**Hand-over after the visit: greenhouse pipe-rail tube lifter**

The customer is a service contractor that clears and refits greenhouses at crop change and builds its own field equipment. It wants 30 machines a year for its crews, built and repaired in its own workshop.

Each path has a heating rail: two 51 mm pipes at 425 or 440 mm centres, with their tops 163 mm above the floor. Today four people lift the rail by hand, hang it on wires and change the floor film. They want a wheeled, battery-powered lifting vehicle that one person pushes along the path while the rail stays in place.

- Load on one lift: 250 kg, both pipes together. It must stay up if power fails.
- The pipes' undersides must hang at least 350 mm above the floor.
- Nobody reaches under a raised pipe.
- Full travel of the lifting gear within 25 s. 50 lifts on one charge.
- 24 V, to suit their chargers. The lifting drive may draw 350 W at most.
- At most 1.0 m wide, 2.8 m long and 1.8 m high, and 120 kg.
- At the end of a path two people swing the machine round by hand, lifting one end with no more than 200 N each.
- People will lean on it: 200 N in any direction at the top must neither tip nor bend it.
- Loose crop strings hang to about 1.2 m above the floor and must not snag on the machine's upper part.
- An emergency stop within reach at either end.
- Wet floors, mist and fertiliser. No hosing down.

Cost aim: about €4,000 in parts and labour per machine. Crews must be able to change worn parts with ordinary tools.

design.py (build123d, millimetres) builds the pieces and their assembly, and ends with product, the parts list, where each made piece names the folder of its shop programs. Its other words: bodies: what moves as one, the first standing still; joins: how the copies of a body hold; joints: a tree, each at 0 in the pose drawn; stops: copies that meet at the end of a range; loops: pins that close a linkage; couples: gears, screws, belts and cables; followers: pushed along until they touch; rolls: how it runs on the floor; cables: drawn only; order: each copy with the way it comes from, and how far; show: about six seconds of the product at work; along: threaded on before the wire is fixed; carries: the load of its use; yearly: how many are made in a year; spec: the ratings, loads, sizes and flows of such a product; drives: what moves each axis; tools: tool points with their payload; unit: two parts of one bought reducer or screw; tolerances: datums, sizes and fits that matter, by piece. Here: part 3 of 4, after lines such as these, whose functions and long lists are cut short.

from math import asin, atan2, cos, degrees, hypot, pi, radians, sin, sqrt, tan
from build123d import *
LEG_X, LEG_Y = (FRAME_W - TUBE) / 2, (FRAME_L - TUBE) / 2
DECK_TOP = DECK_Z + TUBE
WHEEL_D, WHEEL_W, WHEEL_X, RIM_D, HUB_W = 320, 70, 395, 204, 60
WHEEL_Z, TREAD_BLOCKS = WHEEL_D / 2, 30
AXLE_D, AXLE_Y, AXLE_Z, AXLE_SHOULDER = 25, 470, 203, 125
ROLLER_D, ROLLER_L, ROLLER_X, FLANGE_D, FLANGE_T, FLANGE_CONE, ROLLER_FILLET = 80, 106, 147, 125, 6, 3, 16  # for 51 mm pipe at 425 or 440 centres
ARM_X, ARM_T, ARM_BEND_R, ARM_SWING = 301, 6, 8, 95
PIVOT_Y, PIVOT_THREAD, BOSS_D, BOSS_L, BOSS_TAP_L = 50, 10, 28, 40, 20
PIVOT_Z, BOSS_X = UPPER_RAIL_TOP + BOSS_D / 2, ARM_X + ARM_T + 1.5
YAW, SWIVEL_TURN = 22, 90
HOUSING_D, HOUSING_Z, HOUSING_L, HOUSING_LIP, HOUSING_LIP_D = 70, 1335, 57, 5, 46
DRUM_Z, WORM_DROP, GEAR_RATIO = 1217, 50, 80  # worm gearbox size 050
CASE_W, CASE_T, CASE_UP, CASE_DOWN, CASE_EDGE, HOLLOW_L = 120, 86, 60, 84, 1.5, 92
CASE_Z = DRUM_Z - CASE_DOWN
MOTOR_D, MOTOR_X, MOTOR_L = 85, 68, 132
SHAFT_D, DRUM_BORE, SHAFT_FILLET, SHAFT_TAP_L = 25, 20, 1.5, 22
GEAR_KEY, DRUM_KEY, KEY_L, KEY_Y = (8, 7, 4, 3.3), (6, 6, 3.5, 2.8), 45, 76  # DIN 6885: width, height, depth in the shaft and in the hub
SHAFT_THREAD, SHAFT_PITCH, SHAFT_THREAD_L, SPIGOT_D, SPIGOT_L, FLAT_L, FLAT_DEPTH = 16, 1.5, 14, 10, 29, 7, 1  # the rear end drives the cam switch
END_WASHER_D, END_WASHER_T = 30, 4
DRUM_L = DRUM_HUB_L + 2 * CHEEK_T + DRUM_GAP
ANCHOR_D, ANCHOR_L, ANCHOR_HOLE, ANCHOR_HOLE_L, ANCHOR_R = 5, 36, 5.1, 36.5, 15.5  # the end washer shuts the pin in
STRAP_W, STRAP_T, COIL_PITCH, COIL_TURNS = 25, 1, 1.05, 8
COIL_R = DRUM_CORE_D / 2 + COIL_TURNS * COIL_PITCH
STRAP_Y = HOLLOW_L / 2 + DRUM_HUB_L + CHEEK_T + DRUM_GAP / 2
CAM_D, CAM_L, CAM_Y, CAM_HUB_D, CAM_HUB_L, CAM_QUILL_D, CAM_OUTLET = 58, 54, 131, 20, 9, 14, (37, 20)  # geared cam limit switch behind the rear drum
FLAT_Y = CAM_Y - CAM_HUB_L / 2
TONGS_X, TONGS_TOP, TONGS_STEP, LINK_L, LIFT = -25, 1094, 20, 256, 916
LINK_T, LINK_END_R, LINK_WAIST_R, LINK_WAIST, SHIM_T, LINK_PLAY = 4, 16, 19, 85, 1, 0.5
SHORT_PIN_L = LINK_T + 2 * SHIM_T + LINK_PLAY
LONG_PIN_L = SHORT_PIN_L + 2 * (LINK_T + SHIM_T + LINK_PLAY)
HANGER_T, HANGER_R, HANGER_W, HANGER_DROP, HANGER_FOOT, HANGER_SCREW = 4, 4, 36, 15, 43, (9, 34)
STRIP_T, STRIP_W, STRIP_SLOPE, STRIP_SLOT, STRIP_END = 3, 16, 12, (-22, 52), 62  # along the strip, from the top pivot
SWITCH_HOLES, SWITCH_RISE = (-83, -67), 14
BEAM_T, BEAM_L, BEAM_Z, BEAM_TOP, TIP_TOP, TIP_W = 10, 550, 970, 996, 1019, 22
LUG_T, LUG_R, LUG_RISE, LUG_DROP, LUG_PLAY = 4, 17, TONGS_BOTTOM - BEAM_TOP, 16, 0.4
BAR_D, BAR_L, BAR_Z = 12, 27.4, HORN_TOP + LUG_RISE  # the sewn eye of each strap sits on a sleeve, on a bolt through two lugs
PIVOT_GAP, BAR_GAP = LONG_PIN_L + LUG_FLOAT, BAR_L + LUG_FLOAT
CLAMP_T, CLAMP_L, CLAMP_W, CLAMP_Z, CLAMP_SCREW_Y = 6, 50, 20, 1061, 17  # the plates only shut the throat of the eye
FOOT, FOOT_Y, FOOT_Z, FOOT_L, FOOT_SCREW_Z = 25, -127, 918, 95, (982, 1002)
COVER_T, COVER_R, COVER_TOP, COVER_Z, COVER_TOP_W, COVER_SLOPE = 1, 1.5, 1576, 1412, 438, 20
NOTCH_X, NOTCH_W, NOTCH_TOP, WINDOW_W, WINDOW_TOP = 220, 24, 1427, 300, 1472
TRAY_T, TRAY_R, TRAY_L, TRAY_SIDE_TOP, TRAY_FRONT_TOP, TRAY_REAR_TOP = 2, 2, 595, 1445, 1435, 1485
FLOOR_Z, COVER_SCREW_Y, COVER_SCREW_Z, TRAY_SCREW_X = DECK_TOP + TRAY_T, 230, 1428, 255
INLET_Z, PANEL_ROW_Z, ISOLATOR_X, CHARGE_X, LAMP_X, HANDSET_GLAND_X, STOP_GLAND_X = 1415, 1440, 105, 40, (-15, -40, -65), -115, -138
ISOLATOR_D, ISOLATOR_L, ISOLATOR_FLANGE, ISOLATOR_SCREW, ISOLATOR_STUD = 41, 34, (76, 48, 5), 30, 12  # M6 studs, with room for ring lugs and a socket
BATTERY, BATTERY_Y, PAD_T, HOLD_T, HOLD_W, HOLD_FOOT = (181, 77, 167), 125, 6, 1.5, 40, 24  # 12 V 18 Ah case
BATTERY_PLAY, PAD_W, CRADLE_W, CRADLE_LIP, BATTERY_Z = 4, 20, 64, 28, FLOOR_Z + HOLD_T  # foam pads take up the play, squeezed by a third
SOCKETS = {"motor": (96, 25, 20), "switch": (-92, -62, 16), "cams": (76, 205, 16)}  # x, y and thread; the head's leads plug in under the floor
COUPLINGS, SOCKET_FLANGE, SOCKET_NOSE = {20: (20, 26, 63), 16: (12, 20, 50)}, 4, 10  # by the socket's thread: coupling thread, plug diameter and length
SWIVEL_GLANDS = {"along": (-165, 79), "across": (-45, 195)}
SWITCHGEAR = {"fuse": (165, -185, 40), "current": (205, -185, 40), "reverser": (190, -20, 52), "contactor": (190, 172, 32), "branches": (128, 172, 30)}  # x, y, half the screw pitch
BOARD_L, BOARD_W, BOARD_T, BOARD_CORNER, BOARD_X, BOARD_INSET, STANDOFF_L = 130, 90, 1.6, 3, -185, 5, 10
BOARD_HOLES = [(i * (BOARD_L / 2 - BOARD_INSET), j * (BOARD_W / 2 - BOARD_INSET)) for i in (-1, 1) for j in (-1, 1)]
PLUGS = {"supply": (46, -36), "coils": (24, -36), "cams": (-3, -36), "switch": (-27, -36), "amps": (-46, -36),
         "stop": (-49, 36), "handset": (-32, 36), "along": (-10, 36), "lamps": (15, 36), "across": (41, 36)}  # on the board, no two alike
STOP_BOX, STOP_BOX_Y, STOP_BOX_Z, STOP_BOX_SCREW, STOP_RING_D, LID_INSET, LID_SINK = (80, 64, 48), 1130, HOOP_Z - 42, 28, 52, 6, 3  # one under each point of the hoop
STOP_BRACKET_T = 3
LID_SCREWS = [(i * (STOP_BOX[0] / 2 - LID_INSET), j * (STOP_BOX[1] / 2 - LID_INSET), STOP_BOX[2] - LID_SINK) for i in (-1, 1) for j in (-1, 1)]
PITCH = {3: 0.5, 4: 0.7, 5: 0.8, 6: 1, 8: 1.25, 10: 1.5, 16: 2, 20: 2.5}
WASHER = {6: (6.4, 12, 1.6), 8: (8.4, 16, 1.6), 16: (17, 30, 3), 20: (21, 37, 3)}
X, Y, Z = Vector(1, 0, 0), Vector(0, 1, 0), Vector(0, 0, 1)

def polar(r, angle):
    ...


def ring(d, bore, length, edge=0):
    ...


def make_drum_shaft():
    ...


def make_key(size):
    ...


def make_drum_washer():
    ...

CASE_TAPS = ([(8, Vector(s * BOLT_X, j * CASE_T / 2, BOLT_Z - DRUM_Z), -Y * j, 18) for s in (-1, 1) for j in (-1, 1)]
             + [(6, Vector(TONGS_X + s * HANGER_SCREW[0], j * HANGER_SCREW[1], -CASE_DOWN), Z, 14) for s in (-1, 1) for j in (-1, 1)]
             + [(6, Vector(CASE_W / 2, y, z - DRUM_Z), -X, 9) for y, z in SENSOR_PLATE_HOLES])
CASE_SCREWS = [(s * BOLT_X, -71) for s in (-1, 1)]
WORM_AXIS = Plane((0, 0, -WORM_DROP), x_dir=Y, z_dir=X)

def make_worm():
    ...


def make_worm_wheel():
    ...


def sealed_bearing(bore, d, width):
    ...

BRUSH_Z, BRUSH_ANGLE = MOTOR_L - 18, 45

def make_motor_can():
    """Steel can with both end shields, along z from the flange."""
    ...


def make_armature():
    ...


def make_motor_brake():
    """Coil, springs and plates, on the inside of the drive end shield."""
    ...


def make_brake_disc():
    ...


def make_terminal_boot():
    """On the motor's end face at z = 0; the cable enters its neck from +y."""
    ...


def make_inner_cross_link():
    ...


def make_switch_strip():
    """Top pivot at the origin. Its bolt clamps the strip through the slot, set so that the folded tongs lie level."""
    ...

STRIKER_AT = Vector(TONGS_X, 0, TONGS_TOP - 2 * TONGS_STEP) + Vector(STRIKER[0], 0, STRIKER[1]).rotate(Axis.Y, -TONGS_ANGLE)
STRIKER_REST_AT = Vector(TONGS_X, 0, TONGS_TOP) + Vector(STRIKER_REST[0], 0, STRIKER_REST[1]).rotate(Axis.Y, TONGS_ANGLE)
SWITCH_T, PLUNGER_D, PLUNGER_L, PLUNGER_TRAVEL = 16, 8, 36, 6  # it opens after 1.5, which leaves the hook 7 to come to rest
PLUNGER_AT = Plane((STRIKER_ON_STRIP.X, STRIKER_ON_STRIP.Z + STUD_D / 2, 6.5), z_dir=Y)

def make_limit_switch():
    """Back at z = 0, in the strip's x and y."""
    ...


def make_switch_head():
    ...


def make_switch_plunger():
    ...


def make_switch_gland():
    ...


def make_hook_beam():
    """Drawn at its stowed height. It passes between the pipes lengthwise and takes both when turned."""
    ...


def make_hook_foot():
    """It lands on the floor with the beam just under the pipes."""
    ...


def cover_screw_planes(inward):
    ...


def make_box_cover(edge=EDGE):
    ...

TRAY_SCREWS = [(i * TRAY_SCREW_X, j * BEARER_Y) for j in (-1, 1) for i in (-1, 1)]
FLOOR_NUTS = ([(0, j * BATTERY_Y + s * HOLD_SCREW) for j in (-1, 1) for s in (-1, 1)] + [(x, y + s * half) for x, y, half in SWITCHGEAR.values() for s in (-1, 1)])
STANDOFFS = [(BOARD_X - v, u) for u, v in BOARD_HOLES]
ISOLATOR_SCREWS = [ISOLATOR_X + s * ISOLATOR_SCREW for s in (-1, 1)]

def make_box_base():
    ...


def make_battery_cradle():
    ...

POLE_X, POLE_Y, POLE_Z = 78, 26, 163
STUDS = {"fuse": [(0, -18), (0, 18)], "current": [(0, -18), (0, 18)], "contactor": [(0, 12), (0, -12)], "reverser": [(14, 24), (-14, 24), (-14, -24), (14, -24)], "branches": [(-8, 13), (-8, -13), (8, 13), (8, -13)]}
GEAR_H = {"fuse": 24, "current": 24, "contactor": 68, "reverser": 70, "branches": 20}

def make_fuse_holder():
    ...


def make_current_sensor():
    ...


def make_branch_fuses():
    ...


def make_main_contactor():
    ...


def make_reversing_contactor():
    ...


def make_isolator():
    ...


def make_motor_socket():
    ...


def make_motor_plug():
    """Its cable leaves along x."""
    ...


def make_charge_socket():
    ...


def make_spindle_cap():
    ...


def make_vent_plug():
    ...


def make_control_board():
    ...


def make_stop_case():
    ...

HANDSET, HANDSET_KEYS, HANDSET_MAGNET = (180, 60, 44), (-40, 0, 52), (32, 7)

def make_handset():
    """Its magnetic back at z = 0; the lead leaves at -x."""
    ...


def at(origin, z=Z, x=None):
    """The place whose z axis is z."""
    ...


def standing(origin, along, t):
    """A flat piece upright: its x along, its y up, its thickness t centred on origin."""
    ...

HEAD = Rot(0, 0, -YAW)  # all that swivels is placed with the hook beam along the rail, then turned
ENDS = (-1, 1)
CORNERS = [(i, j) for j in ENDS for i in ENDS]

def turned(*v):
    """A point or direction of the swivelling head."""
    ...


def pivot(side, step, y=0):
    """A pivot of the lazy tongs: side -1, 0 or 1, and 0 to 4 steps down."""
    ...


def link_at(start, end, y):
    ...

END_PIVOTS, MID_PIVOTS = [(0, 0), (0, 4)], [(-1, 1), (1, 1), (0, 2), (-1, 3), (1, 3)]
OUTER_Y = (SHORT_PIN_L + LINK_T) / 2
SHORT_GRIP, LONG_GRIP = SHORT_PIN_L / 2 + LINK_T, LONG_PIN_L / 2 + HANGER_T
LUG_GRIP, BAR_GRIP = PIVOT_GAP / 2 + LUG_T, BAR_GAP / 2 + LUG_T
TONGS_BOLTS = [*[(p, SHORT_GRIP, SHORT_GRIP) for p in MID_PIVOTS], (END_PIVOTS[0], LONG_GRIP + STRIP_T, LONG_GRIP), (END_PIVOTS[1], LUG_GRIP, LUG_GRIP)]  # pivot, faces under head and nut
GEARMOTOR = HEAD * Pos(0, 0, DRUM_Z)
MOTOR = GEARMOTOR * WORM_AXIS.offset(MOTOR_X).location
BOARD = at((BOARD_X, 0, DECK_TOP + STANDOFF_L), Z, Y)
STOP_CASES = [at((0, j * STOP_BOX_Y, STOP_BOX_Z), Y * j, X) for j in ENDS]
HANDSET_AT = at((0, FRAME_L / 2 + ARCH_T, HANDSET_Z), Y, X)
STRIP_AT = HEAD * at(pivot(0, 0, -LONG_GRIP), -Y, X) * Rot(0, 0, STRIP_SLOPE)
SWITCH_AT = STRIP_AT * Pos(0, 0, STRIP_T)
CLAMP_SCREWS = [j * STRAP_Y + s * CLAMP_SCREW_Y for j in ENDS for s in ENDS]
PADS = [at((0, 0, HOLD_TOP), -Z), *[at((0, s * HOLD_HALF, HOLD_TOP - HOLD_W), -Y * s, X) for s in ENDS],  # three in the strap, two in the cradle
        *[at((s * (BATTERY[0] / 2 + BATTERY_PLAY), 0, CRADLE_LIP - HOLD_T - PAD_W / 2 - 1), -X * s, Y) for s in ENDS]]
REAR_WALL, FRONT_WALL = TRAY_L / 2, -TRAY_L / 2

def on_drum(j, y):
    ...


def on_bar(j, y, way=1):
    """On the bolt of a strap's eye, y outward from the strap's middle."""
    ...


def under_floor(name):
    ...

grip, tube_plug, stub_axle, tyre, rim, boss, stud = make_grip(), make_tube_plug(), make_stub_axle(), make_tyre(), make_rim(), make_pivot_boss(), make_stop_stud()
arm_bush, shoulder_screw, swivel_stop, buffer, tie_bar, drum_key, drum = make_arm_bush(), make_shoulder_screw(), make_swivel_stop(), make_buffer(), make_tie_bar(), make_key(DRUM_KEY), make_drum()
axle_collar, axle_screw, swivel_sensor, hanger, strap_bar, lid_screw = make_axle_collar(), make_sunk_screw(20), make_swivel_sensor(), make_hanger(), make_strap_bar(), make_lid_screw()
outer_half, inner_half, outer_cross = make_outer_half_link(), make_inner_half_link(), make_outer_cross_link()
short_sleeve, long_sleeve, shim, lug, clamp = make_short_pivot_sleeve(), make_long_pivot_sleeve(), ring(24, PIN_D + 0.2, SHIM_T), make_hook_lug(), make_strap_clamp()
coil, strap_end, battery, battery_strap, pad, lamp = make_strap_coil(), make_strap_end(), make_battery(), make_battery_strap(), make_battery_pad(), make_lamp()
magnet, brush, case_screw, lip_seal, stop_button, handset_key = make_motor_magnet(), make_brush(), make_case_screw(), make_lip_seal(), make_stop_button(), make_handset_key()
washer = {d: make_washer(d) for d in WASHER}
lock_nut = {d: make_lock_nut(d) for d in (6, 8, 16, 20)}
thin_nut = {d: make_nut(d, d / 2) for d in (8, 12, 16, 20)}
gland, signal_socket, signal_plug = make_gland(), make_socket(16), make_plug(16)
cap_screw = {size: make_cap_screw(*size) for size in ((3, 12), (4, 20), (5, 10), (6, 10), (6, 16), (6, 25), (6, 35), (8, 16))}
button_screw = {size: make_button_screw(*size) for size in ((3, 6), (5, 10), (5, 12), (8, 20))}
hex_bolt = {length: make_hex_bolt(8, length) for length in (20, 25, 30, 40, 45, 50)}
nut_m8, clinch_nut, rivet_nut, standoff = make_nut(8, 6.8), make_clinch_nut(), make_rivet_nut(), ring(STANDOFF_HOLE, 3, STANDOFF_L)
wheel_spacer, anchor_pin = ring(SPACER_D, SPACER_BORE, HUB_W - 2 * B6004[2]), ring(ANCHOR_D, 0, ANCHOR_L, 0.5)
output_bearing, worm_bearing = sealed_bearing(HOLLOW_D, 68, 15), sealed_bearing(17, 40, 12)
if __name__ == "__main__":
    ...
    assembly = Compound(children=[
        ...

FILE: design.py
        *[GEARMOTOR * at((x, j * CASE_T / 2, z), Y * j) * case_screw for j in ENDS for x, z in CASE_SCREWS],  # Case screw
        GEARMOTOR * WORM_AXIS.location * make_worm(),  # Worm-1
        *[GEARMOTOR * WORM_AXIS.offset(x).location * worm_bearing for x in (-52, 42)],  # Worm bearing
        on_drum(1, 0) * make_worm_wheel(),  # Worm wheel-1
        *[on_drum(j, 20.2) * output_bearing for j in ENDS],  # Output bearing
        *[on_drum(j, CASE_T / 2 - 7) * lip_seal for j in ENDS],  # Lip seal
        MOTOR * make_motor_can(),  # Motor can-1
        *[MOTOR * Rot(0, 0, 10 + 90 * k) * magnet for k in range(4)],  # Motor magnet
        MOTOR * make_armature(),  # Armature-1
        MOTOR * make_motor_brake(),  # Motor brake-1
        MOTOR * make_brake_disc(),  # Brake disc-1
        MOTOR * Pos(0, 0, 2) * sealed_bearing(12, 32, 10),  # Motor drive bearing-1
        MOTOR * Pos(0, 0, MOTOR_L - 10) * sealed_bearing(10, 26, 8),  # Motor end bearing-1
        *[MOTOR * at((0, 0, BRUSH_Z), polar(1, BRUSH_ANGLE + 90 * k)) * brush for k in range(4)],  # Brush
        MOTOR * Pos(0, 31, MOTOR_L) * make_terminal_boot(),  # Terminal boot-1
        on_drum(1, 0) * make_drum_shaft(),  # Drum shaft-1
        HEAD * at((SHAFT_D / 2 - GEAR_KEY[2], 0, DRUM_Z), X, Y) * make_key(GEAR_KEY),  # Key-1
        *[HEAD * at((DRUM_BORE / 2 - DRUM_KEY[2], j * KEY_Y, DRUM_Z), X, Y) * drum_key for j in ENDS],  # Drum key
        *[on_drum(j, HOLLOW_L / 2) * drum for j in ENDS],  # Drum
        *[on_drum(j, HOLLOW_L / 2 + DRUM_L - ANCHOR_HOLE_L) * Pos(-ANCHOR_R, 0, 0) * anchor_pin for j in ENDS],  # Anchor pin
        *[HEAD * at((0, j * STRAP_Y + STRAP_W / 2, DRUM_Z), -Y, X) * coil for j in ENDS],  # Strap coil
        on_drum(-1, HOLLOW_L / 2 + DRUM_L) * make_drum_washer(),  # Drum washer-1
        on_drum(-1, HOLLOW_L / 2 + DRUM_L + END_WASHER_T) * button_screw[8, 20],  # Drum screw-1
        on_drum(1, HOLLOW_L / 2 + DRUM_L) * washer[SHAFT_THREAD],  # Shaft washer-1
        on_drum(1, HOLLOW_L / 2 + DRUM_L + WASHER[SHAFT_THREAD][2]) * thin_nut[SHAFT_THREAD],  # Shaft nut-1

        *[HEAD * at(pivot(0, 0, j * LONG_PIN_L / 2), Y * j, -X * j) * hanger for j in ENDS],  # Hanger
        *[HEAD * at((TONGS_X + i * HANGER_SCREW[0], j * HANGER_SCREW[1], CASE_Z - HANGER_T), -Z) * cap_screw[6, 16] for i, j in CORNERS],  # Hanger screw
        STRIP_AT * make_switch_strip(),  # Switch strip-1
        SWITCH_AT * make_limit_switch(),  # Limit switch-1
        SWITCH_AT * make_switch_head(),  # Switch head-1
        SWITCH_AT * PLUNGER_AT.location * make_switch_plunger(),  # Switch plunger-1
        SWITCH_AT * at((SWITCH_HOLES[0] - 6, SWITCH_RISE, SWITCH_T / 2), -X) * make_switch_gland(),  # Switch gland-1
        *[SWITCH_AT * Pos(x, SWITCH_RISE, SWITCH_T) * cap_screw[4, 20] for x in SWITCH_HOLES],  # Switch screw
        *[link_at(a, b, j * OUTER_Y) * outer_half for a, b in (((0, 0), (-1, 1)), ((0, 4), (1, 3))) for j in ENDS],  # Outer half link
        *[link_at(a, b, 0) * inner_half for a, b in (((0, 0), (1, 1)), ((0, 4), (-1, 3)))],  # Inner half link
        *[link_at((0, 2), (1, 1), j * OUTER_Y) * outer_cross for j in ENDS],  # Outer cross link
        link_at((0, 2), (1, 3), 0) * make_inner_cross_link(),  # Inner cross link-1
        HEAD * at(STRIKER_AT - Y * SHORT_GRIP, -Y) * stud,  # Striker-1
        HEAD * at(STRIKER_REST_AT - Y * LINK_T / 2, -Y) * stud,  # Striker-2
        *[HEAD * at(pivot(*p, -SHORT_PIN_L / 2), Y) * short_sleeve for p in MID_PIVOTS],  # Short pivot sleeve
        *[HEAD * at(pivot(*p, -LONG_PIN_L / 2), Y) * long_sleeve for p in END_PIVOTS],  # Long pivot sleeve
        *[HEAD * at(pivot(*p, j * (SHORT_PIN_L / 2 - SHIM_T)), Y * j) * shim for p in MID_PIVOTS + END_PIVOTS for j in ENDS],  # Shim
        *[HEAD * at(pivot(*p, j * (LONG_PIN_L / 2 - SHIM_T)), Y * j) * shim for p in END_PIVOTS for j in ENDS],  # Shim
        *[HEAD * at(pivot(*p, j * y), Y * j) * washer[8] for p, *faces in TONGS_BOLTS for j, y in zip(ENDS, faces)],  # Washer M8
        *[HEAD * at(pivot(*p, -y - WASHER[8][2]), -Y) * hex_bolt[30] for p, y, _ in TONGS_BOLTS if p in MID_PIVOTS],  # Link bolt
        HEAD * at(pivot(0, 0, -LONG_GRIP - STRIP_T - WASHER[8][2]), -Y) * hex_bolt[45],  # Top bolt-1
        HEAD * at(pivot(0, 4, -LUG_GRIP - WASHER[8][2]), -Y) * hex_bolt[40],  # End bolt-1
        *[HEAD * at(pivot(*p, y + WASHER[8][2]), Y) * lock_nut[8] for p, _, y in TONGS_BOLTS],  # Link nut
        HEAD * standing((TONGS_X, 0, 0), Y, BEAM_T) * make_hook_beam(),  # Hook beam-1
        *[HEAD * standing(pivot(0, 4, j * (PIVOT_GAP + LUG_T) / 2), X, LUG_T) * lug for j in ENDS],  # Hook lug
        *[HEAD * standing((TONGS_X, j * STRAP_Y + s * (BAR_GAP + LUG_T) / 2, BAR_Z), X, LUG_T) * lug for s, j in CORNERS],  # Hook lug
        *[on_bar(j, -BAR_L / 2) * strap_bar for j in ENDS],  # Strap bar
        *[on_bar(j, s * BAR_GRIP, s) * washer[8] for s, j in CORNERS],  # Strap washer
        *[on_bar(j, BAR_GRIP + WASHER[8][2]) * hex_bolt[50] for j in ENDS],  # Strap bolt
        *[on_bar(j, -BAR_GRIP - WASHER[8][2], -1) * lock_nut[8] for j in ENDS],  # Strap nut
        HEAD * Pos(TONGS_X + (BEAM_T + FOOT) / 2, FOOT_Y, FOOT_Z) * make_hook_foot(),  # Hook foot-1
        *[HEAD * at((TONGS_X + BEAM_T / 2 + FOOT, FOOT_Y, z), X) * cap_screw[6, 35] for z in FOOT_SCREW_Z],  # Foot screw
        *[HEAD * Pos(TONGS_X, j * STRAP_Y, 0) * strap_end for j in ENDS],  # Strap end
        *[HEAD * standing((TONGS_X + i * (STRAP_T + CLAMP_T / 2), j * STRAP_Y, CLAMP_Z), Y, CLAMP_T) * clamp for i, j in CORNERS],  # Strap clamp
        *[HEAD * at((TONGS_X - STRAP_T - CLAMP_T, y, CLAMP_Z), -X) * cap_screw[6, 25] for y in CLAMP_SCREWS],  # Clamp screw
        *[HEAD * at((TONGS_X + STRAP_T + CLAMP_T, y, CLAMP_Z), X) * lock_nut[6] for y in CLAMP_SCREWS],  # Clamp nut

        *[Pos(x, y, DECK_TOP) * rivet_nut for x, y in TRAY_SCREWS],  # Rivet nut
        Pos(0, 0, 0) * make_box_base(),  # Box base-1
        Pos(0, 0, FLOOR_Z) * make_spindle_cap(),  # Spindle cap-1
        *[Pos(x, y, FLOOR_Z) * washer[6] for x, y in TRAY_SCREWS],  # Base washer
        *[Pos(x, y, FLOOR_Z + WASHER[6][2]) * cap_screw[6, 16] for x, y in TRAY_SCREWS],  # Base screw
        *[at((x, y, DECK_TOP), -Z) * clinch_nut for x, y in FLOOR_NUTS],  # Clinch nut
        *[plane.location * Rot(180, 0, 0) * clinch_nut for plane in cover_screw_planes(COVER_T + TRAY_T)],  # Clinch nut
        *[at((x, REAR_WALL - TRAY_T, PANEL_ROW_Z), -Y) * clinch_nut for x in ISOLATOR_SCREWS],  # Clinch nut
        *[Pos(x, y, DECK_TOP) * standoff for x, y in STANDOFFS],  # Standoff
        BOARD * make_control_board(),  # Control board-1
        *[BOARD * Pos(u, v, BOARD_T) * button_screw[3, 6] for u, v in BOARD_HOLES],  # Board screw
        *[Pos(0, j * BATTERY_Y, FLOOR_Z) * make_battery_cradle() for j in ENDS],  # Battery cradle
        *[at((0, j * BATTERY_Y, BATTERY_Z), Z, -X * j) * battery for j in ENDS],  # Battery
        *[Pos(0, j * BATTERY_Y, BATTERY_Z) * spot * pad for j in ENDS for spot in PADS],  # Battery pad
        *[Pos(0, j * BATTERY_Y, BATTERY_Z) * battery_strap for j in ENDS],  # Battery strap
        Pos(*SWITCHGEAR["fuse"][:2], FLOOR_Z) * make_fuse_holder(),  # Main fuse-1
        Pos(*SWITCHGEAR["current"][:2], FLOOR_Z) * make_current_sensor(),  # Current sensor-1
        Pos(*SWITCHGEAR["reverser"][:2], FLOOR_Z) * make_reversing_contactor(),  # Reversing contactor-1
        Pos(*SWITCHGEAR["contactor"][:2], FLOOR_Z) * make_main_contactor(),  # Main contactor-1
        Pos(*SWITCHGEAR["branches"][:2], FLOOR_Z) * make_branch_fuses(),  # Branch fuses-1
        *[Pos(x, y, FLOOR_Z + 2 * HOLD_T) * cap_screw[5, 10] for x, y in FLOOR_NUTS],  # Floor screw
        under_floor("motor") * make_motor_socket(),  # Motor socket-1
        under_floor("motor") * make_motor_plug(),  # Motor plug-1
        under_floor("switch") * signal_socket,  # Switch socket-1
        under_floor("switch") * signal_plug,  # Switch plug-1
        under_floor("cams") * signal_socket,  # Cam socket-1
        under_floor("cams") * signal_plug,  # Cam plug-1
        *[Pos(*SOCKETS[name][:2], FLOOR_Z) * thin_nut[16] for name in ("switch", "cams")],  # Socket nut
        at((-NOTCH_X, FRONT_WALL, INLET_Z), -Y) * gland,  # Gland-1
        at((HANDSET_GLAND_X, REAR_WALL, PANEL_ROW_Z), Y) * gland,  # Gland-2
        STOP_CASES[0] * at((-STOP_BOX[0] / 2, 0, 20), -X) * gland,  # Gland-3
        at((*SWIVEL_GLANDS["along"], DECK_TOP), -Z) * gland,  # Gland-4

        at((*SWIVEL_GLANDS["across"], DECK_TOP), -Z) * gland,  # Gland-5
        STOP_CASES[1] * at((-STOP_BOX[0] / 2, 0, 20), -X) * gland,  # Gland-6
        at((STOP_GLAND_X, REAR_WALL, PANEL_ROW_Z), Y) * gland,  # Gland-7
        at((NOTCH_X, FRONT_WALL, INLET_Z), -Y) * make_vent_plug(),  # Vent plug-1
        *[at((i * NOTCH_X, FRONT_WALL + TRAY_T, INLET_Z), Y) * thin_nut[12] for i in ENDS],  # Gland nut
        at((HANDSET_GLAND_X, REAR_WALL - TRAY_T, PANEL_ROW_Z), -Y) * thin_nut[12],  # Gland nut-3
        Pos(*SWIVEL_GLANDS["along"], FLOOR_Z) * thin_nut[12],  # Gland nut-4
        Pos(*SWIVEL_GLANDS["across"], FLOOR_Z) * thin_nut[12],  # Gland nut-5
        at((STOP_GLAND_X, REAR_WALL - TRAY_T, PANEL_ROW_Z), -Y) * thin_nut[12],  # Gland nut-6
        at((ISOLATOR_X, REAR_WALL, PANEL_ROW_Z), Y, X) * make_isolator(),  # Isolator-1
        *[at((x, REAR_WALL + ISOLATOR_FLANGE[2], PANEL_ROW_Z), Y) * button_screw[5, 12] for x in ISOLATOR_SCREWS],  # Isolator screw
        at((CHARGE_X, REAR_WALL, PANEL_ROW_Z), Y) * make_charge_socket(),  # Charge socket-1
        at((CHARGE_X, REAR_WALL - TRAY_T, PANEL_ROW_Z), -Y) * thin_nut[20],  # Panel nut-1
        Pos(*SOCKETS["motor"][:2], FLOOR_Z) * thin_nut[20],  # Panel nut-2
        *[at((x, REAR_WALL, PANEL_ROW_Z), Y) * lamp for x in LAMP_X],  # Lamp
        *[at((x, REAR_WALL - TRAY_T, PANEL_ROW_Z), -Y) * thin_nut[8] for x in LAMP_X],  # Lamp nut
        Pos(0, 0, 0) * make_box_cover(),  # Box cover-1
        *[plane.location * button_screw[5, 10] for plane in cover_screw_planes(0)],  # Cover screw
        *[case * make_stop_case() for case in STOP_CASES],  # Stop button case
        *[case * Pos(spot) * lid_screw for case in STOP_CASES for spot in LID_SCREWS],  # Lid screw
        *[case * Pos(0, 0, STOP_BOX[2]) * stop_button for case in STOP_CASES],  # Stop button
        *[case * at((i * STOP_BOX_SCREW, 0, -STOP_BRACKET_T), -Z) * button_screw[5, 12] for case in STOP_CASES for i in ENDS],  # Stop case screw
        HANDSET_AT * make_handset(),  # Handset-1
        HANDSET_AT * ring(HANDSET_MAGNET[0], 0, HANDSET_MAGNET[1]),  # Handset magnet-1
        *[HANDSET_AT * Pos(x, 0, HANDSET[2]) * handset_key for x in HANDSET_KEYS[:2]],  # Handset key
        HANDSET_AT * Pos(HANDSET_KEYS[2], 0, HANDSET[2]) * stop_button,  # Handset stop button-1
    ])


# ---------------------------------------------------------------- the product
def n(piece, *numbers):
    return [f"{piece}-{k}" for k in numbers]


def every(piece, count):
    return n(piece, *range(1, count + 1))


def made(name, material, finish, **more):
    return {name: {"folder": name.lower().replace(" ", "_"), "material": material, "finish": finish, **more}}


def bought(name, what, finish=None, material=None, grams=None, **more):
    facts = {"finish": finish, "material": material, "grams": grams}
    return {name: {"bought": what, **{k: v for k, v in facts.items() if v}, **more}}


def thread(male, d, start, end, pitch=None):
    return {"male": male, "d": d, "pitch": pitch or PITCH[d], "from": Vector(start), "to": Vector(end)}


def connector(name, d, what, grams):
    coupling, seat = COUPLINGS[d][0], (0, 0, SOCKET_FLANGE + SOCKET_NOSE)
    return [bought(f"{name} socket", f"keyed panel socket IP67, {what}", "black plastic", "PA6-GF30 V0", grams / 2,
                   threads=[thread(True, d, (0, 0, 0), (0, 0, -14), 1.5), thread(True, coupling, (0, 0, SOCKET_FLANGE), seat, 1)]),
            bought(f"{name} plug", f"keyed cable plug IP67, {what}", "black plastic", "PA6-GF30 V0", grams, threads=[thread(False, coupling, (0, 0, SOCKET_FLANGE + 1), seat, 1)])]


S235, S355, C45, GALVANISED, STAINLESS, STEEL = "mild steel S235", "structural steel S355", "steel C45", "galvanised steel DX51D", "stainless steel 304", "steel"
ALU, SHEET_ALU, BRONZE = "aluminium 6061-T6", "aluminium 5052-H32", "phosphor bronze"
GREY, RED, ZINC, BLUE_STRAP = "#34363f paint", "#c4271c paint", "zinc steel", "#2b8fc9 plastic"
GEARMOTOR_UNIT = "geared DC brake motor 24 V 250 W 1500 rpm, brushed, suppressed by chokes and capacitors, spring-applied brake 1.5 N m, worm gearbox size 050, 80:1, output 65 N m at 19 rpm"
WHEEL_UNIT = "wheel 320 x 70, foam-filled tyre on a PP rim, with bearing spacer"
STRAP_UNIT = "polyester lifting strap 25 x 1 x 1420, 10 kN, with a sewn eye at each end"
CAM_UNIT = "geared cam limit switch IP65, 10 mm hollow shaft, 8 turns, three adjustable cams with 1 NC each, 24 V 2 A"
SWITCH_UNIT = "plunger limit switch IP67, 1 NC, 24 V 3 A, 1.5 mm to open, 9 mm in all"
STOP_UNIT = "emergency stop button in its case, IP65, 1 NC, 24 V 6 A"
HANDSET_UNIT = "handset IP65 with magnetic back: up, down and emergency stop button, 24 V 6 A"

LOCKED = ("Axle screw", "Housing screw", "Spindle screw", "Bracket bolt", "Lever bolt", "Swivel sensor screw", "Sensor plate screw", "Hub screw", "Tether screw", "Switch screw", "Drum screw", "Shaft nut",
          "Hanger screw", "Foot screw", "Base screw", "Cover screw")

PIECES = {}
for entry in (
    *[made(name, S355, GREY) for name in ("Leg", "Cross beam", "Side rail", "Bearer", "Gusset", "Side panel", "Stub axle", "Swivel plate", "Swivel stop")],
    *[made(name, S235, GREY) for name in ("Arch plate", "Handset ledge", "Stop bracket", "Hoop post", "Post cap", "Hoop half", "Handle brace", "Stop stud", "Pivot boss")],
    made("Handle", STAINLESS, "stainless steel"),
    made("Lever rod", S235, RED), made("Striker", S235, RED, folder="stop_stud"),
    *[made(name, S355, RED) for name in ("Swing arm", "Swing arm mirrored", "Lever plate")],
    *[made(name, S355, RED) for name in ("Outer half link", "Inner half link", "Outer cross link", "Inner cross link", "Hook beam", "Hook lug")],
    *[made(name, ALU, "aluminium") for name in ("Roller axle", "Axle collar", "Roller spacer", "Axle sleeve")],
    made("Roller", "acetal (POM)", "#26272c plastic"), made("Hook foot", ALU, "#e8541c paint"), made("Drum", ALU, RED),
    *[made(name, S355, ZINC) for name in ("Swivel housing", "Inner spacer", "Outer spacer", "Switch strip", "Strap bar")],
    *[made(name, C45, ZINC) for name in ("Swivel spindle", "Drum shaft")],
    *[made(name, S235, "#1b1c20 paint") for name in ("Winch bracket", "Tie bar", "Hanger")], made("Box base", SHEET_ALU, "#1b1c20 paint"),
    made("Strap clamp", S355, ZINC), made("Drum washer", S355, ZINC), made("Sensor plate", GALVANISED, ZINC), made("Battery strap", GALVANISED, ZINC), made("Battery cradle", GALVANISED, ZINC),
    made("Short pivot sleeve", BRONZE, "bronze"), made("Long pivot sleeve", BRONZE, "bronze"),
    made("Box cover", STAINLESS, "stainless steel"), made("Control board", "FR4", "green plastic"),

    bought("Grip", "push-on handle grip for 20 mm tube, 110 long", "black rubber", "rubber", 30),
    bought("Tube plug", "ribbed plug for square tube 35 x 2", "#26272c plastic", "LDPE", 5),
    bought("Hoop cap", "closed-cell EPDM foam U-profile for a 25 mm edge, 6 thick, 145 long, ends trimmed round", "black rubber", "foam", 30),
    bought("Tyre", WHEEL_UNIT, "black rubber", "rubber", 900), bought("Rim", WHEEL_UNIT, "#26272c plastic", "PP", 380), bought("Wheel spacer", WHEEL_UNIT, ZINC, STEEL, 45),
    *[bought(f"{where} bearing {part}", f"BEARING {size}-2RS", STEEL, STEEL) for where, size in (("Wheel", 6004), ("Roller", 6004), ("Swivel", 6205)) for part in ("inner", "outer")],
    bought("Arm bush", "flanged polymer plain bush 12 x 14 x 9", "dark grey plastic", "acetal (POM)", 1),
    bought("Arm pivot screw", "shoulder screw ISO 7379 12 x 10, M10, thread lock", ZINC, STEEL, 35, threads=[thread(True, 10, (0, 0, -10), (0, 0, -26))]),
    bought("Buffer", "rubber buffer 16 x 10, M5 insert", "black rubber", "rubber", 5, threads=[thread(False, 5, (0, 0, 0), (0, 0, 6.5))]),
    bought("Drag ring", "face seal ring 58.5 x 69 x 4.8, NBR", "black rubber", "rubber NBR", 5),
    bought("Lever knob", "knob 24 mm with M8 stud", "black plastic", "PA6", 14, threads=[thread(True, 8, (0, 0, 0), (0, 0, -14))]),
    bought("Swivel sensor", "inductive proximity sensor, flat 30 x 18 x 10, range 5 mm, PNP, 10 to 30 V, IP67", "black plastic", "PBT-GF30", 15),
    bought("Cable clip", "P-clip for 9 mm cable, M8 hole", "black plastic", "PA6", 2),
    bought("Cam switch", CAM_UNIT, "black plastic", "PA6-GF30", 170),
    bought("Cam switch hub", CAM_UNIT, "stainless steel", STAINLESS, 30, threads=[thread(False, 4, (CAM_HUB_D / 2, 0, FLAT_Y - CAM_Y), (SPIGOT_D / 2, 0, FLAT_Y - CAM_Y))]),
    bought("Gear case", GEARMOTOR_UNIT, "#1a2f7a paint", "aluminium A380", 1500, threads=[thread(False, d, start, start + way * depth) for d, start, way, depth in CASE_TAPS]),
    bought("Case screw", GEARMOTOR_UNIT, ZINC, STEEL, 3), bought("Worm", GEARMOTOR_UNIT, STEEL, "case-hardening steel 16MnCr5", 260), bought("Worm wheel", GEARMOTOR_UNIT, "bronze", "phosphor bronze", 1000),
    bought("Worm bearing", GEARMOTOR_UNIT, STEEL, STEEL, 65), bought("Output bearing", GEARMOTOR_UNIT, STEEL, STEEL, 190), bought("Lip seal", GEARMOTOR_UNIT, "black rubber", "rubber NBR", 20),
    bought("Motor can", GEARMOTOR_UNIT, "chrome", STEEL, 1100), bought("Motor magnet", GEARMOTOR_UNIT, "dark grey plastic", "ferrite", 110), bought("Armature", GEARMOTOR_UNIT, "copper", STEEL, 1400),
    bought("Motor brake", GEARMOTOR_UNIT, ZINC, STEEL, 350), bought("Brake disc", GEARMOTOR_UNIT, STEEL, STEEL, 50),
    bought("Motor drive bearing", GEARMOTOR_UNIT, STEEL, STEEL, 37), bought("Motor end bearing", GEARMOTOR_UNIT, STEEL, STEEL, 19),
    bought("Brush", GEARMOTOR_UNIT, "black plastic", "bakelite", 8), bought("Terminal boot", GEARMOTOR_UNIT, "#d8323c plastic", "PVC", 10),
    bought("Key", "parallel key DIN 6885 A 8 x 7 x 45", STEEL, "steel C45", 19), bought("Drum key", "parallel key DIN 6885 A 6 x 6 x 45", STEEL, "steel C45", 12),
    bought("Strap coil", STRAP_UNIT, BLUE_STRAP, "webbing", 28), bought("Strap end", STRAP_UNIT, BLUE_STRAP, "webbing", 8),
    bought("Limit switch", SWITCH_UNIT, "light grey plastic", "PBT-GF30", 30), bought("Switch head", SWITCH_UNIT, "black plastic", "PBT-GF30", 15), bought("Switch plunger", SWITCH_UNIT, ZINC, STEEL, 10), bought("Switch gland", SWITCH_UNIT, "black plastic", "PA6", 6),
    bought("Shim", "nylon shim washer 12.2 x 24 x 1", "white plastic", "PA6", 0.4),
    bought("Rivet nut", "blind rivet nut M6, small flush head", ZINC, STEEL, 4, threads=[thread(False, 6, (0, 0, 0), (0, 0, -14))]),
    bought("Battery", "sealed lead-acid battery 12 V 18 Ah", "dark grey plastic", "ABS", 5300), bought("Battery pad", "self-adhesive EPDM foam pad 40 x 20 x 6", "black rubber", "foam", 1),
    bought("Main fuse", "fuse holder with MIDI fuse 30 A 32 V", "black plastic", "PA6-GF30 V0", 50),
    bought("Current sensor", "Hall current sensor 50 A, M6 studs, 5 V, 40 mV per A", "black plastic", "PA6-GF30 V0", 45),
    bought("Branch fuses", "blade fuse block, 2 ways, 32 V: 7.5 A for charging, 3 A for the controls", "black plastic", "PA6-GF30 V0", 45),
    bought("Main contactor", "DC contactor 24 V 80 A, coil 24 V 7 W", "black plastic", "PBT-GF30 V0", 200),
    bought("Reversing contactor", "reversing DC contactor 24 V 80 A, two coils 24 V 7 W, outputs bridged at rest", "black plastic", "PBT-GF30 V0", 450),
    bought("Isolator", "battery isolator switch 24 V 100 A, flange mount, M6 studs", "red plastic", "PA6-GF30 V0", 110),
    bought("Charge socket", "charge socket, 2 poles, 24 V 5 A", "black plastic", "PA6", 25, threads=[thread(True, 20, (0, 0, 0), (0, 0, -14), 1.5)]),
    bought("Lamp", "LED panel lamp 8 mm, 24 V 20 mA", "green plastic", "PC", 5, threads=[thread(True, 8, (0, 0, 0), (0, 0, -12), 1)]),
    bought("Spindle cap", "domed rubber blanking cap for a 60 mm hole", "black rubber", "rubber EPDM", 25),
    bought("Vent plug", "breather vent plug M12 x 1.5", "chrome", "brass", 18, threads=[thread(True, 12, (0, 0, 0), (0, 0, -8), 1.5)]),
    bought("Stop button case", STOP_UNIT, "#f0b400 plastic", "PC", 110,
           threads=[*[thread(False, 5, (i * STOP_BOX_SCREW, 0, 0), (i * STOP_BOX_SCREW, 0, 12)) for i in ENDS], thread(False, 12, (-STOP_BOX[0] / 2, 0, 20), (10 - STOP_BOX[0] / 2, 0, 20), 1.5)]),
    bought("Stop button", STOP_UNIT, "#cf1622 plastic", "PA6", 35), bought("Lid screw", STOP_UNIT, STEEL, STEEL, 0.35),
    bought("Handset", HANDSET_UNIT, "#f0b400 plastic", "ABS", 220), bought("Handset magnet", "MAGNET 32x7"), bought("Handset key", HANDSET_UNIT, "black plastic", "PA6", 20), bought("Handset stop button", HANDSET_UNIT, "#cf1622 plastic", "PA6", 35),
    bought("Gland", "GLAND M12", "grey plastic"),
    *[entry for name, d, what, grams in (("Motor", 20, "2 poles, 30 A, angled plug for cable to 13 mm", 40), ("Switch", 16, "M12 4 poles, 4 A, for cable to 10 mm", 20), ("Cam", 16, "M12 8 poles, 2 A", 20))
      for entry in connector(name, d, what, grams)],
    *[bought(name, what + " thread lock" * (name in LOCKED), ZINC) for name, what in {
        "Wheel washer": "ISO7089 M16", "Wheel nut": "ISO7040 M16", "Height screw": "ISO4017 M8x45", "Height nut": "ISO4032 M8", "Axle screw": "ISO10642 M6x20",
        "Buffer screw": "ISO7380 M5x10", "Housing screw": "ISO4762 M6x16", "Spindle washer": "ISO7089 M20", "Spindle nut": "ISO7040 M20", "Washer M8": "ISO7089 M8",
        "Spindle screw": "ISO4762 M8x16", "Bracket bolt": "ISO4017 M8x20", "Lever bolt": "ISO4017 M8x25", "Swivel sensor screw": "ISO4762 M3x12", "Sensor plate screw": "ISO4762 M6x10",
        "Tether nut": "CLINCH M5", "Tether screw": "ISO7380 M5x10", "Hub screw": "ISO4026 M4x6", "Anchor pin": "ISO2338 5x36", "Shaft washer": "ISO7089 M16", "Shaft nut": "ISO4035 M16x1.5",
        "Drum screw": "ISO7380 M8x20", "Hanger screw": "ISO4762 M6x16", "Switch screw": "ISO4762 M4x20", "Link bolt": "ISO4017 M8x30", "Top bolt": "ISO4017 M8x45", "End bolt": "ISO4017 M8x40",
        "Strap bolt": "ISO4017 M8x50", "Strap washer": "ISO7089 M8", "Strap nut": "ISO7040 M8", "Isolator screw": "ISO7380 M5x12",
        "Link nut": "ISO7040 M8", "Foot screw": "ISO4762 M6x35", "Clamp screw": "ISO4762 M6x25", "Clamp nut": "ISO7040 M6", "Base washer": "ISO7089 M6",
        "Base screw": "ISO4762 M6x16", "Clinch nut": "CLINCH M5", "Standoff": "STANDOFF M3x10", "Board screw": "ISO7380 M3x6", "Floor screw": "ISO4762 M5x10",
        "Socket nut": "ISO4035 M16x1.5", "Gland nut": "ISO4035 M12x1.5", "Panel nut": "ISO4035 M20x1.5", "Lamp nut": "ISO4035 M8x1", "Cover screw": "ISO7380 M5x10",
        "Stop case screw": "ISO7380 M5x12"}.items()],
):
    PIECES.update(entry)


def corner(i, j):
    return CORNERS.index((i, j)) + 1


def pair(k):
    return 2 * k - 1, 2 * k


def pads(k):
    return every("Battery pad", k * len(PADS))[-len(PADS):]


def arm_name(i, j):
    return f"{'Swing arm' if i == j else 'Swing arm mirrored'}-{ENDS.index(j) + 1}"


def pivot_parts(k):
    """Sleeve, shims, washers, bolt and nut of pivot k: 1 to 5 on the links, 6 at the top, 7 at the hook."""
    sleeve, bolt = (f"Short pivot sleeve-{k}", f"Link bolt-{k}") if k < 6 else (f"Long pivot sleeve-{k - 5}", "Top bolt-1" if k == 6 else "End bolt-1")
    return [sleeve, bolt, f"Link nut-{k}", *n("Washer M8", *pair(k + 2)), *n("Shim", *pair(k), *(pair(k + 2) if k > 5 else ()))]


END_NAME, SIDE_NAME = {-1: "front", 1: "rear"}, {-1: "left", 1: "right"}
WHEELS = {f"{END_NAME[j]} {SIDE_NAME[i]} wheel": (i, j) for i, j in CORNERS}
ROLLERS = {f"{END_NAME[j]} {SIDE_NAME[i]} roller": (i, j) for i, j in CORNERS}
GEARMOTOR_FIXED = ["Gear case-1", *every("Case screw", 4), *every("Worm bearing", 2), *every("Output bearing", 2), *every("Lip seal", 2), "Motor can-1",
                   *every("Motor magnet", 4), "Motor brake-1", "Motor drive bearing-1", "Motor end bearing-1", *every("Brush", 4), "Terminal boot-1"]
ROTOR = ["Armature-1", "Brake disc-1", "Worm-1"]
SWITCH_PARTS = ["Limit switch-1", "Switch head-1", "Switch gland-1"]

BODIES = {
    "frame": ["Leg-1"],
    **{name: [f"Tyre-{corner(*c)}", f"Rim-{corner(*c)}", *n("Wheel bearing outer", *pair(corner(*c)))] for name, c in WHEELS.items()},
    **{f"{END_NAME[j]} swing frame": [f"Roller axle-{ENDS.index(j) + 1}"] + [copy for i in ENDS for k in [corner(i, j)] for copy in (
        arm_name(i, j), f"Arm bush-{k}", f"Height screw-{k}", f"Height nut-{k}", f"Axle collar-{k}", f"Roller spacer-{k}", f"Axle sleeve-{k}", f"Axle screw-{k}", *n("Roller bearing inner", *pair(k)))] for j in ENDS},
    **{name: [f"Roller-{corner(*c)}", *n("Roller bearing outer", *pair(corner(*c)))] for name, c in ROLLERS.items()},
    "head": ["Swivel spindle-1", *every("Swivel bearing inner", 2), "Inner spacer-1", "Spindle washer-1", "Spindle nut-1", "Winch bracket-1", *every("Washer M8", 4), *every("Spindle screw", 4),
             *every("Tie bar", 2), *every("Bracket bolt", 6), *every("Lever bolt", 2), "Cable clip-1", "Lever plate-1", "Lever rod-1", "Lever knob-1", "Sensor plate-1", *every("Sensor plate screw", 2),
             "Tether nut-1", "Tether screw-1", "Cam switch-1", *GEARMOTOR_FIXED, *every("Hanger", 2), *every("Hanger screw", 4), "Switch strip-1", *SWITCH_PARTS, *every("Switch screw", 2), *pivot_parts(6)],
    "plunger": ["Switch plunger-1"],
    "rotor": ROTOR,
    "drums": ["Worm wheel-1", "Drum shaft-1", "Key-1", "Drum washer-1", "Drum screw-1", "Shaft washer-1", "Shaft nut-1", "Cam switch hub-1", "Hub screw-1",
              *[copy for piece in ("Drum key", "Drum", "Anchor pin", "Strap coil") for copy in every(piece, 2)]],
    "upper left link": [*n("Outer half link", 1, 2), *pivot_parts(1)],
    "upper right link": ["Inner half link-1", "Striker-2"],
    "outer cross link": [*every("Outer cross link", 2), "Striker-1", *pivot_parts(2), *pivot_parts(3), *pivot_parts(4)],
    "inner cross link": ["Inner cross link-1"],
    "lower left link": ["Inner half link-2"],
    "lower right link": [*n("Outer half link", 3, 4), *pivot_parts(5)],
    "hook": ["Hook beam-1", *every("Hook lug", 6), *every("Strap bar", 2), *every("Strap bolt", 2), *every("Strap washer", 4), *every("Strap nut", 2), "Hook foot-1", *every("Foot screw", 2),
             *every("Strap end", 2), *every("Strap clamp", 4), *every("Clamp screw", 4), *every("Clamp nut", 4), *pivot_parts(7)],
}

# All welds are MIG fillets or flare welds, but the TIG welds of the stainless handles, with 309L filler. Panels and gussets are stitched.
JOINS = [["Hoop half-1", "Hoop half-2", "weld"], ["Lever rod-1", "Lever plate-1", "weld"], ["Striker-1", "Outer cross link-1", "weld"], ["Striker-2", "Inner half link-1", "weld"],
         ["Swivel stop-1", "Swivel plate-1", "weld"], ["Swivel stop-2", "Bearer-2", "weld"], ["Spindle cap-1", "Box base-1", "snap"], ["Tether nut-1", "Sensor plate-1", "press"],
         ["Handset magnet-1", "Handset-1", "glue"], ["Handset magnet-1", "Arch plate-1", "magnet"], ["Handset ledge-1", "Arch plate-1", "weld"], ["Arch plate-1", "Cross beam-2", "weld"]]
for i, j in CORNERS:
    k, side, end = corner(i, j), ENDS.index(i) + 1, ENDS.index(j) + 1
    JOINS += [[f"Leg-{k}", other, "weld"] for other in (f"Cross beam-{end}", *n("Side rail", side, side + 2), *n("Gusset", k, k + 4), f"Side panel-{side}", f"Stub axle-{k}", f"Handle-{k}", f"Handle brace-{k}")]
    JOINS += [[a, b, "weld"] for a, b in (
        (f"Side rail-{side + 4}", f"Cross beam-{end}"), (f"Side rail-{side + 4}", f"Bearer-{end}"), (f"Gusset-{k}", f"Cross beam-{end}"), (f"Gusset-{k + 4}", f"Side rail-{side + 4}"),
        (f"Hoop post-{k}", f"Cross beam-{end}"), (f"Post cap-{k}", f"Hoop post-{k}"), (f"Post cap-{k}", f"Hoop half-{end}"), (f"Handle brace-{k}", f"Handle-{k}"),
        (f"Pivot boss-{k}", f"Side rail-{side + 2}"), (f"Stop stud-{k}", f"Side rail-{side + 2}"))]
    JOINS += [[f"Grip-{k}", f"Handle-{k}", "press"], [f"Tube plug-{k}", f"Cross beam-{end}", "press"], [f"Arm bush-{k}", arm_name(i, j), "press"], [f"Rivet nut-{k}", f"Bearer-{end}", "crimp"],
              [f"Standoff-{k}", "Box base-1", "press"]]
    JOINS += [[f"{where} bearing outer-{b}", f"{hub}-{k}", "press"] for where, hub in (("Wheel", "Rim"), ("Roller", "Roller")) for b in pair(k)]
for k in (1, 2):
    JOINS += [[f"Side panel-{k}", f"Side rail-{k}", "weld"], [f"Side panel-{k}", f"Side rail-{k + 2}", "weld"], [f"Stop bracket-{k}", f"Hoop half-{k}", "weld"], [f"Hoop cap-{k}", f"Hoop half-{k}", "glue"], ["Swivel plate-1", f"Bearer-{k}", "weld"],
              [f"Swivel bearing outer-{k}", "Swivel housing-1", "press"], [f"Strap coil-{k}", f"Drum-{k}", "linked"], [f"Strap end-{k}", f"Strap bar-{k}", "linked"]]
    JOINS += [[pad_name, f"Battery {'strap' if m < 3 else 'cradle'}-{k}", "glue"] for m, pad_name in enumerate(pads(k))]
JOINS += [[copy, "Hook beam-1", "weld"] for copy in every("Hook lug", 6)] + [[copy, "Box base-1", "press"] for copy in every("Clinch nut", len(FLOOR_NUTS) + 6)]

FULL_R = COIL_R + STRAP_T / 2
MEAN_COIL_R = (FULL_R + sqrt(FULL_R**2 - LIFT * COIL_PITCH / pi)) / 2
PAY_OUT = MEAN_COIL_R * pi / 180
DRUM_TURN = LIFT / PAY_OUT
STRAP_TOP = [turned(-FULL_R, j * STRAP_Y, DRUM_Z) for j in ENDS]


def hinge(name, on, moves, where, axis, **more):
    return {"name": name, "type": "hinge", "on": on, "moves": moves, "at": Vector(where), "axis": Vector(axis), **more}


def tongs_hinge(on, moves, *place):
    return hinge(moves, on, moves, turned(*pivot(*place)), turned(0, 1, 0))


JOINTS = [
    *[hinge(name, "frame", name, (i * WHEEL_X, j * LEG_Y, WHEEL_Z), X) for name, (i, j) in WHEELS.items()],
    # The swing frames lie on their height screws by their own weight, and the pipes lift them.
    *[hinge(f"{END_NAME[j]} swing", "frame", f"{END_NAME[j]} swing frame", (0, j * PIVOT_Y, PIVOT_Z), X * j, range=[0, ARM_SWING], holds_by="load") for j in ENDS],
    *[hinge(name, f"{END_NAME[j]} swing frame", name, (i * (ROLLER_X + ROLLER_L / 2), j * AXLE_Y, AXLE_Z), X) for name, (i, j) in ROLLERS.items()],
    hinge("swivel", "frame", "head", (0, 0, HOUSING_Z + HOUSING_L / 2), -Z, range=[-YAW, SWIVEL_TURN - YAW], holds_by=["Drag ring-1", "Swivel spindle-1"]),
    hinge("hoist", "head", "drums", (0, 0, DRUM_Z), turned(0, -1, 0), range=[0, DRUM_TURN]),
    hinge("motor", "head", "rotor", (0, 0, DRUM_Z - WORM_DROP), turned(1, 0, 0)),
    # The hook has no slideway: it hangs on the straps, and the tongs only steady it and keep it from turning. The cam switch ends the stroke as its foot lands
    {"name": "lift", "type": "slide", "on": "head", "moves": "hook", "at": turned(*pivot(0, 4)), "axis": -Z, "range": [0, LIFT]},
    {"name": "limit plunger", "type": "slide", "on": "head", "moves": "plunger", "at": (SWITCH_AT * PLUNGER_AT.location * Pos(0, 0, PLUNGER_L - 8)).position, "axis": -(SWITCH_AT * PLUNGER_AT.location).z_axis.direction, "range": [0, PLUNGER_TRAVEL]},
    tongs_hinge("head", "upper left link", 0, 0), tongs_hinge("head", "upper right link", 0, 0),
    tongs_hinge("upper right link", "outer cross link", 1, 1), tongs_hinge("upper left link", "inner cross link", -1, 1),
    tongs_hinge("outer cross link", "lower left link", -1, 3), tongs_hinge("inner cross link", "lower right link", 1, 3),
]
LOOPS = [{"between": [a, b], "at": turned(*pivot(0, step)), "axis": turned(0, 1, 0)}
         for a, b, step in (("outer cross link", "inner cross link", 2), ("lower left link", "hook", 4), ("lower right link", "hook", 4))]
STOPS_MET = [{"joint": "swivel", "at": angle, "between": ["Lever plate-1", buffer_name]} for angle, buffer_name in ((-YAW, "Buffer-1"), (SWIVEL_TURN - YAW, "Buffer-3"))]
for j in ENDS:
    STOPS_MET += [{"joint": f"{END_NAME[j]} swing", "at": 0, "between": [f"Height screw-{corner(1, j)}", "Side rail-4"]},
                  {"joint": f"{END_NAME[j]} swing", "at": ARM_SWING, "between": [arm_name(1, j), f"Stop stud-{corner(1, j)}"]}]


def put(copies, way=None, travel=60, **more):
    copies = [copies] if isinstance(copies, str) else copies
    return {"put": copies, **({"from": Vector(way), "travel": travel} if way is not None else {}), **more}


def group(name, *steps):
    return {"group": name, "steps": list(steps)}


def bearing(where, k):
    return [f"{where} bearing inner-{k}", f"{where} bearing outer-{k}"]


def side_frame(i):
    side, front, rear = ENDS.index(i) + 1, corner(i, -1), corner(i, 1)
    return group(f"{SIDE_NAME[i]} side", put(f"Leg-{front}"), put(n("Side rail", side, side + 2), Y), put(f"Leg-{rear}", Y), put(n("Stub axle", front, rear), X * i),
                 put(n("Pivot boss", front, rear), Z), put(n("Stop stud", front, rear), -X * i), put(f"Side panel-{side}", X * i),
                 put(f"Handle-{front}", -Y), put(f"Handle-{rear}", Y), put(f"Handle brace-{front}", Z - Y), put(f"Handle brace-{rear}", Z + Y))


def wheel_steps(i, j):
    k, out = corner(i, j), X * i
    return [group(f"wheel {k}", put([f"Tyre-{k}", f"Rim-{k}", f"Wheel spacer-{k}"]), put(bearing("Wheel", 2 * k - 1), -out), put(bearing("Wheel", 2 * k), out)),
            put(f"@wheel {k}", out, 100), put(f"Wheel washer-{k}", out), put(f"Wheel nut-{k}", out)]


def swing_frame_steps(j):
    steps = [put(f"Roller axle-{ENDS.index(j) + 1}")]
    for i in ENDS:
        k, out = corner(i, j), X * i
        steps += [group(f"roller {k}", put(f"Roller-{k}"), put(bearing("Roller", 2 * k - 1), -out), put(f"Roller spacer-{k}", out, 110), put(bearing("Roller", 2 * k), out)),
                  put(f"Axle collar-{k}", out, 190), put(f"@roller {k}", out, 170), put(f"Axle sleeve-{k}", out, 70),
                  group(f"arm {k}", put(arm_name(i, j)), put(f"Arm bush-{k}", out), group(f"height screw {k}", put(f"Height screw-{k}"), put(f"Height nut-{k}", -Z)), put(f"@height screw {k}", Z)),
                  put(f"@arm {k}", out), put(f"Axle screw-{k}", out)]
    return [group(f"{END_NAME[j]} swing frame", *steps), put(f"@{END_NAME[j]} swing frame", path=[Z * 600, Y * -265 * j, X * 850]), *[put(f"Arm pivot screw-{corner(i, j)}", -X * i) for i in ENDS]]


def bolt_steps(*pivots, travel=42):
    parts = [pivot_parts(k) for k in pivots]
    return [put([q[3] for q in parts], FORE, 20), put([q[1] for q in parts], FORE, travel), put([q[4] for q in parts], AFT, 20), put([q[2] for q in parts], AFT, 20)]


def strap_steps(k, out):
    inner, outer = n("Strap washer", *pair(k))
    return [group(f"strap {k}", put(f"Strap end-{k}"), put(f"Strap bar-{k}", out, 30)), put(f"@strap {k}", -MOTOR_WAY, 30),
            put(outer, out, 20), put(f"Strap bolt-{k}", out, 55), put(inner, -out, 20), put(f"Strap nut-{k}", -out, 20)]


FORE, AFT, MOTOR_WAY = turned(0, -1, 0), turned(0, 1, 0), turned(1, 0, 0)
ORDER = [
    side_frame(-1), side_frame(1), put("@left side"), put("Cross beam-1", Z), put("@right side", -Z), put(n("Side rail", 5, 6), Z), put("Cross beam-2", Z), put(every("Bearer", 2), Z),
    put("Swivel plate-1", -Z), put(every("Swivel stop", 2), -Z), put(n("Gusset", 1, 2), -Y), put(n("Gusset", 3, 4), Y), put(n("Gusset", 5, 7), -X), put(n("Gusset", 6, 8), X),
    put("Arch plate-1", Y), put("Handset ledge-1", Y), put(every("Hoop post", 4), Z), put(every("Post cap", 4), Z), put("Hoop half-1", Z), put("Hoop half-2", Z), put(every("Stop bracket", 2), -Z),
    put(every("Rivet nut", 4), Z), put(n("Tube plug", 1, 3), -X), put(n("Tube plug", 2, 4), X), put(n("Grip", 1, 2), -Y, 120), put(n("Grip", 3, 4), Y, 120), put("Hoop cap-1", -Y), put("Hoop cap-2", Y),
    put(n("Buffer", 1, 2), Y, 20), put(n("Buffer screw", 1, 2), -Y, 20), put(n("Buffer", 3, 4), -X, 20), put(n("Buffer screw", 3, 4), X, 20),
    put(every("Swivel sensor", 2), -Z, 12), put(every("Swivel sensor screw", 4), -Z, 20),
    *[step for c in CORNERS for step in wheel_steps(*c)], *swing_frame_steps(-1), *swing_frame_steps(1),
    put("Swivel housing-1", Z, 70), put(every("Housing screw", 4), Z), put(bearing("Swivel", 1), Z), put("Outer spacer-1", Z),
    group("lever", put("Lever plate-1"), put("Lever rod-1", -MOTOR_WAY), put("Lever knob-1", -MOTOR_WAY)),
    group("sensor plate", put("Sensor plate-1"), put("Tether nut-1", FORE, 10)),
    group("drum shaft", put("Drum shaft-1"), put("Key-1", MOTOR_WAY)),
    *[group(f"drum {k}", put(f"Drum-{k}"), put(f"Anchor pin-{k}", way), put(f"Strap coil-{k}", in_place="wound")) for k, way in ((1, FORE), (2, AFT))],
    group("winch", put("Winch bracket-1"), put("Swivel spindle-1", Z), put(every("Washer M8", 4), -Z), put(every("Spindle screw", 4), -Z),
          put([*GEARMOTOR_FIXED, *ROTOR, "Worm wheel-1"], -Z), put("Tie bar-1", -MOTOR_WAY, 30), put("@lever", AFT), put("Cable clip-1", FORE), put(n("Bracket bolt", 1, 4), FORE), put(every("Lever bolt", 2), AFT),
          put("Tie bar-2", MOTOR_WAY, 30), put(n("Bracket bolt", 2, 5), FORE), put(n("Bracket bolt", 3, 6), AFT), put("@drum shaft", FORE, 210), put(every("Drum key", 2), MOTOR_WAY, 8),
          put("@drum 1", FORE, 80), put("Drum washer-1", FORE), put("Drum screw-1", FORE), put("@drum 2", AFT, 110), put("Shaft washer-1", AFT), put("Shaft nut-1", AFT),
          put("@sensor plate", MOTOR_WAY), put(every("Sensor plate screw", 2), MOTOR_WAY),
          put(["Cam switch-1", "Cam switch hub-1"], AFT, 40), put("Hub screw-1", MOTOR_WAY, 20), put("Tether screw-1", AFT, 20)),
    put("Drag ring-1", -Z), put("@winch", -Z, 110), put("Inner spacer-1", Z, 70), put(bearing("Swivel", 2), Z), put("Spindle washer-1", Z), put("Spindle nut-1", Z),
    group("limit switch", put("Switch strip-1"), put([*SWITCH_PARTS, "Switch plunger-1"], FORE), put(every("Switch screw", 2), FORE)),
    group("front cross link", put("Outer cross link-1"), put("Striker-1", FORE)),
    group("upper right link", put("Inner half link-1"), put("Striker-2", FORE)),
    group("lazy tongs", put(["Outer cross link-2", *n("Outer half link", 2, 4)]), put([*every("Short pivot sleeve", 5), *every("Long pivot sleeve", 2)], FORE),
          put(n("Shim", *range(2, 15, 2)), FORE), put(["Inner cross link-1", "Inner half link-2"], FORE), put("@upper right link", FORE), put(n("Shim", *range(1, 14, 2)), FORE),
          put("@front cross link", FORE), put(n("Outer half link", 1, 3), FORE), put(n("Shim", 15, 17), FORE), put(n("Shim", 16, 18), AFT), *bolt_steps(1, 2, 3, 4, 5),
          put("Hanger-1", FORE), put("Hanger-2", AFT), put("@limit switch", FORE), *bolt_steps(6, travel=48)),
    put("@lazy tongs", -Z), put(every("Hanger screw", 4), -Z),
    group("hook", put("Hook beam-1"), put(every("Hook lug", 6), Z), put("Hook foot-1", MOTOR_WAY), put(every("Foot screw", 2), MOTOR_WAY)),
    put("@hook", -Z), *bolt_steps(7), *strap_steps(1, FORE), *strap_steps(2, AFT),
    put(n("Strap clamp", 1, 3), -MOTOR_WAY, 20), put(n("Strap clamp", 2, 4), MOTOR_WAY, 20), put(every("Clamp screw", 4), -MOTOR_WAY, 30), put(every("Clamp nut", 4), MOTOR_WAY, 20),
    group("box base", put("Box base-1"), put([*every("Clinch nut", len(FLOOR_NUTS)), *every("Standoff", 4), "Motor socket-1", "Switch socket-1", "Cam socket-1", *n("Gland", 4, 5)], -Z),
          *[put(f"Clinch nut-{len(FLOOR_NUTS) + k + 1}", -plane.z_dir, 10) for k, plane in enumerate(cover_screw_planes(0))], put(every("Clinch nut", len(FLOOR_NUTS) + 6)[-2:], -Y, 10),
          put(["Panel nut-2", *every("Socket nut", 2), *n("Gland nut", 4, 5)], Z), put(["Gland-1", "Vent plug-1"], -Y), put(n("Gland nut", 1, 2), Y),
          put(["Gland-2", "Gland-7", "Isolator-1", "Charge socket-1", *every("Lamp", 3)], Y), put(every("Isolator screw", 2), Y), put(["Gland nut-3", "Gland nut-6", "Panel nut-1", *every("Lamp nut", 3)], -Y),
          put(["Control board-1", "Main fuse-1", "Current sensor-1", "Reversing contactor-1", "Main contactor-1", "Branch fuses-1"], Z),
          put([*every("Board screw", 4), *n("Floor screw", *range(5, len(FLOOR_NUTS) + 1))], Z)),
    put("@box base", Z, 220), put(every("Base washer", 4), Z), put(every("Base screw", 4), Z), put("Spindle cap-1", Z),
    put(["Motor plug-1", "Switch plug-1"], path=[Z * -40, Y * -300]), put("Cam plug-1", path=[Z * -40, Y * 200]),
    *[step for k in (1, 2) for step in (group(f"cradle {k}", put(f"Battery cradle-{k}"), put(pads(k)[3:], Z)), put(f"@cradle {k}", Z, 200),
                                        group(f"battery {k}", put(f"Battery strap-{k}"), put(pads(k)[:3], -Z, 180), put(f"Battery-{k}", -Z, 180)), put(f"@battery {k}", Z, 200))], put(every("Floor screw", 4), Z),
    put(["Stop button case-1", *n("Lid screw", 1, 2, 3, 4), "Stop button-1"], -Y), put(n("Stop case screw", 1, 2), Y),
    put(["Stop button case-2", *n("Lid screw", 5, 6, 7, 8), "Stop button-2"], Y), put(n("Stop case screw", 3, 4), -Y), put(n("Gland", 3, 6), -X),
    group("handset", put(["Handset-1", *every("Handset key", 2), "Handset stop button-1"]), put("Handset magnet-1", -Y)), put("@handset", Z),
    put("Box cover-1", Z, 200), *[put(f"Cover screw-{k + 1}", plane.z_dir, 20) for k, plane in enumerate(cover_screw_planes(0))],
]


def pole(k, plus):
    j = ENDS[k - 1]
    return Vector(-j * POLE_X * (1 if plus else -1), j * (BATTERY_Y - POLE_Y), BATTERY_Z + POLE_Z)


def stud_top(kind, k):
    return Vector(*SWITCHGEAR[kind][:2], FLOOR_Z + GEAR_H[kind] + 12) + STUDS[kind][k]


def coil_tab(kind, y):
    return Vector(SWITCHGEAR[kind][0] - {"contactor": 20, "reverser": 28}[kind], SWITCHGEAR[kind][1] + y, FLOOR_Z + 30)


def plug(name):
    return (BOARD * Pos(*PLUGS[name], BOARD_T + 8)).position


def inside_panel(x, deep):
    return Vector(x, REAR_WALL - deep, PANEL_ROW_Z)


def socket_tail(name):
    return Vector(*SOCKETS[name][:2], DECK_TOP + 14)


def plug_tail(name):
    x, y, d = SOCKETS[name]
    return Vector(x, y, DECK_TOP - SOCKET_FLANGE - 1 - COUPLINGS[d][2])
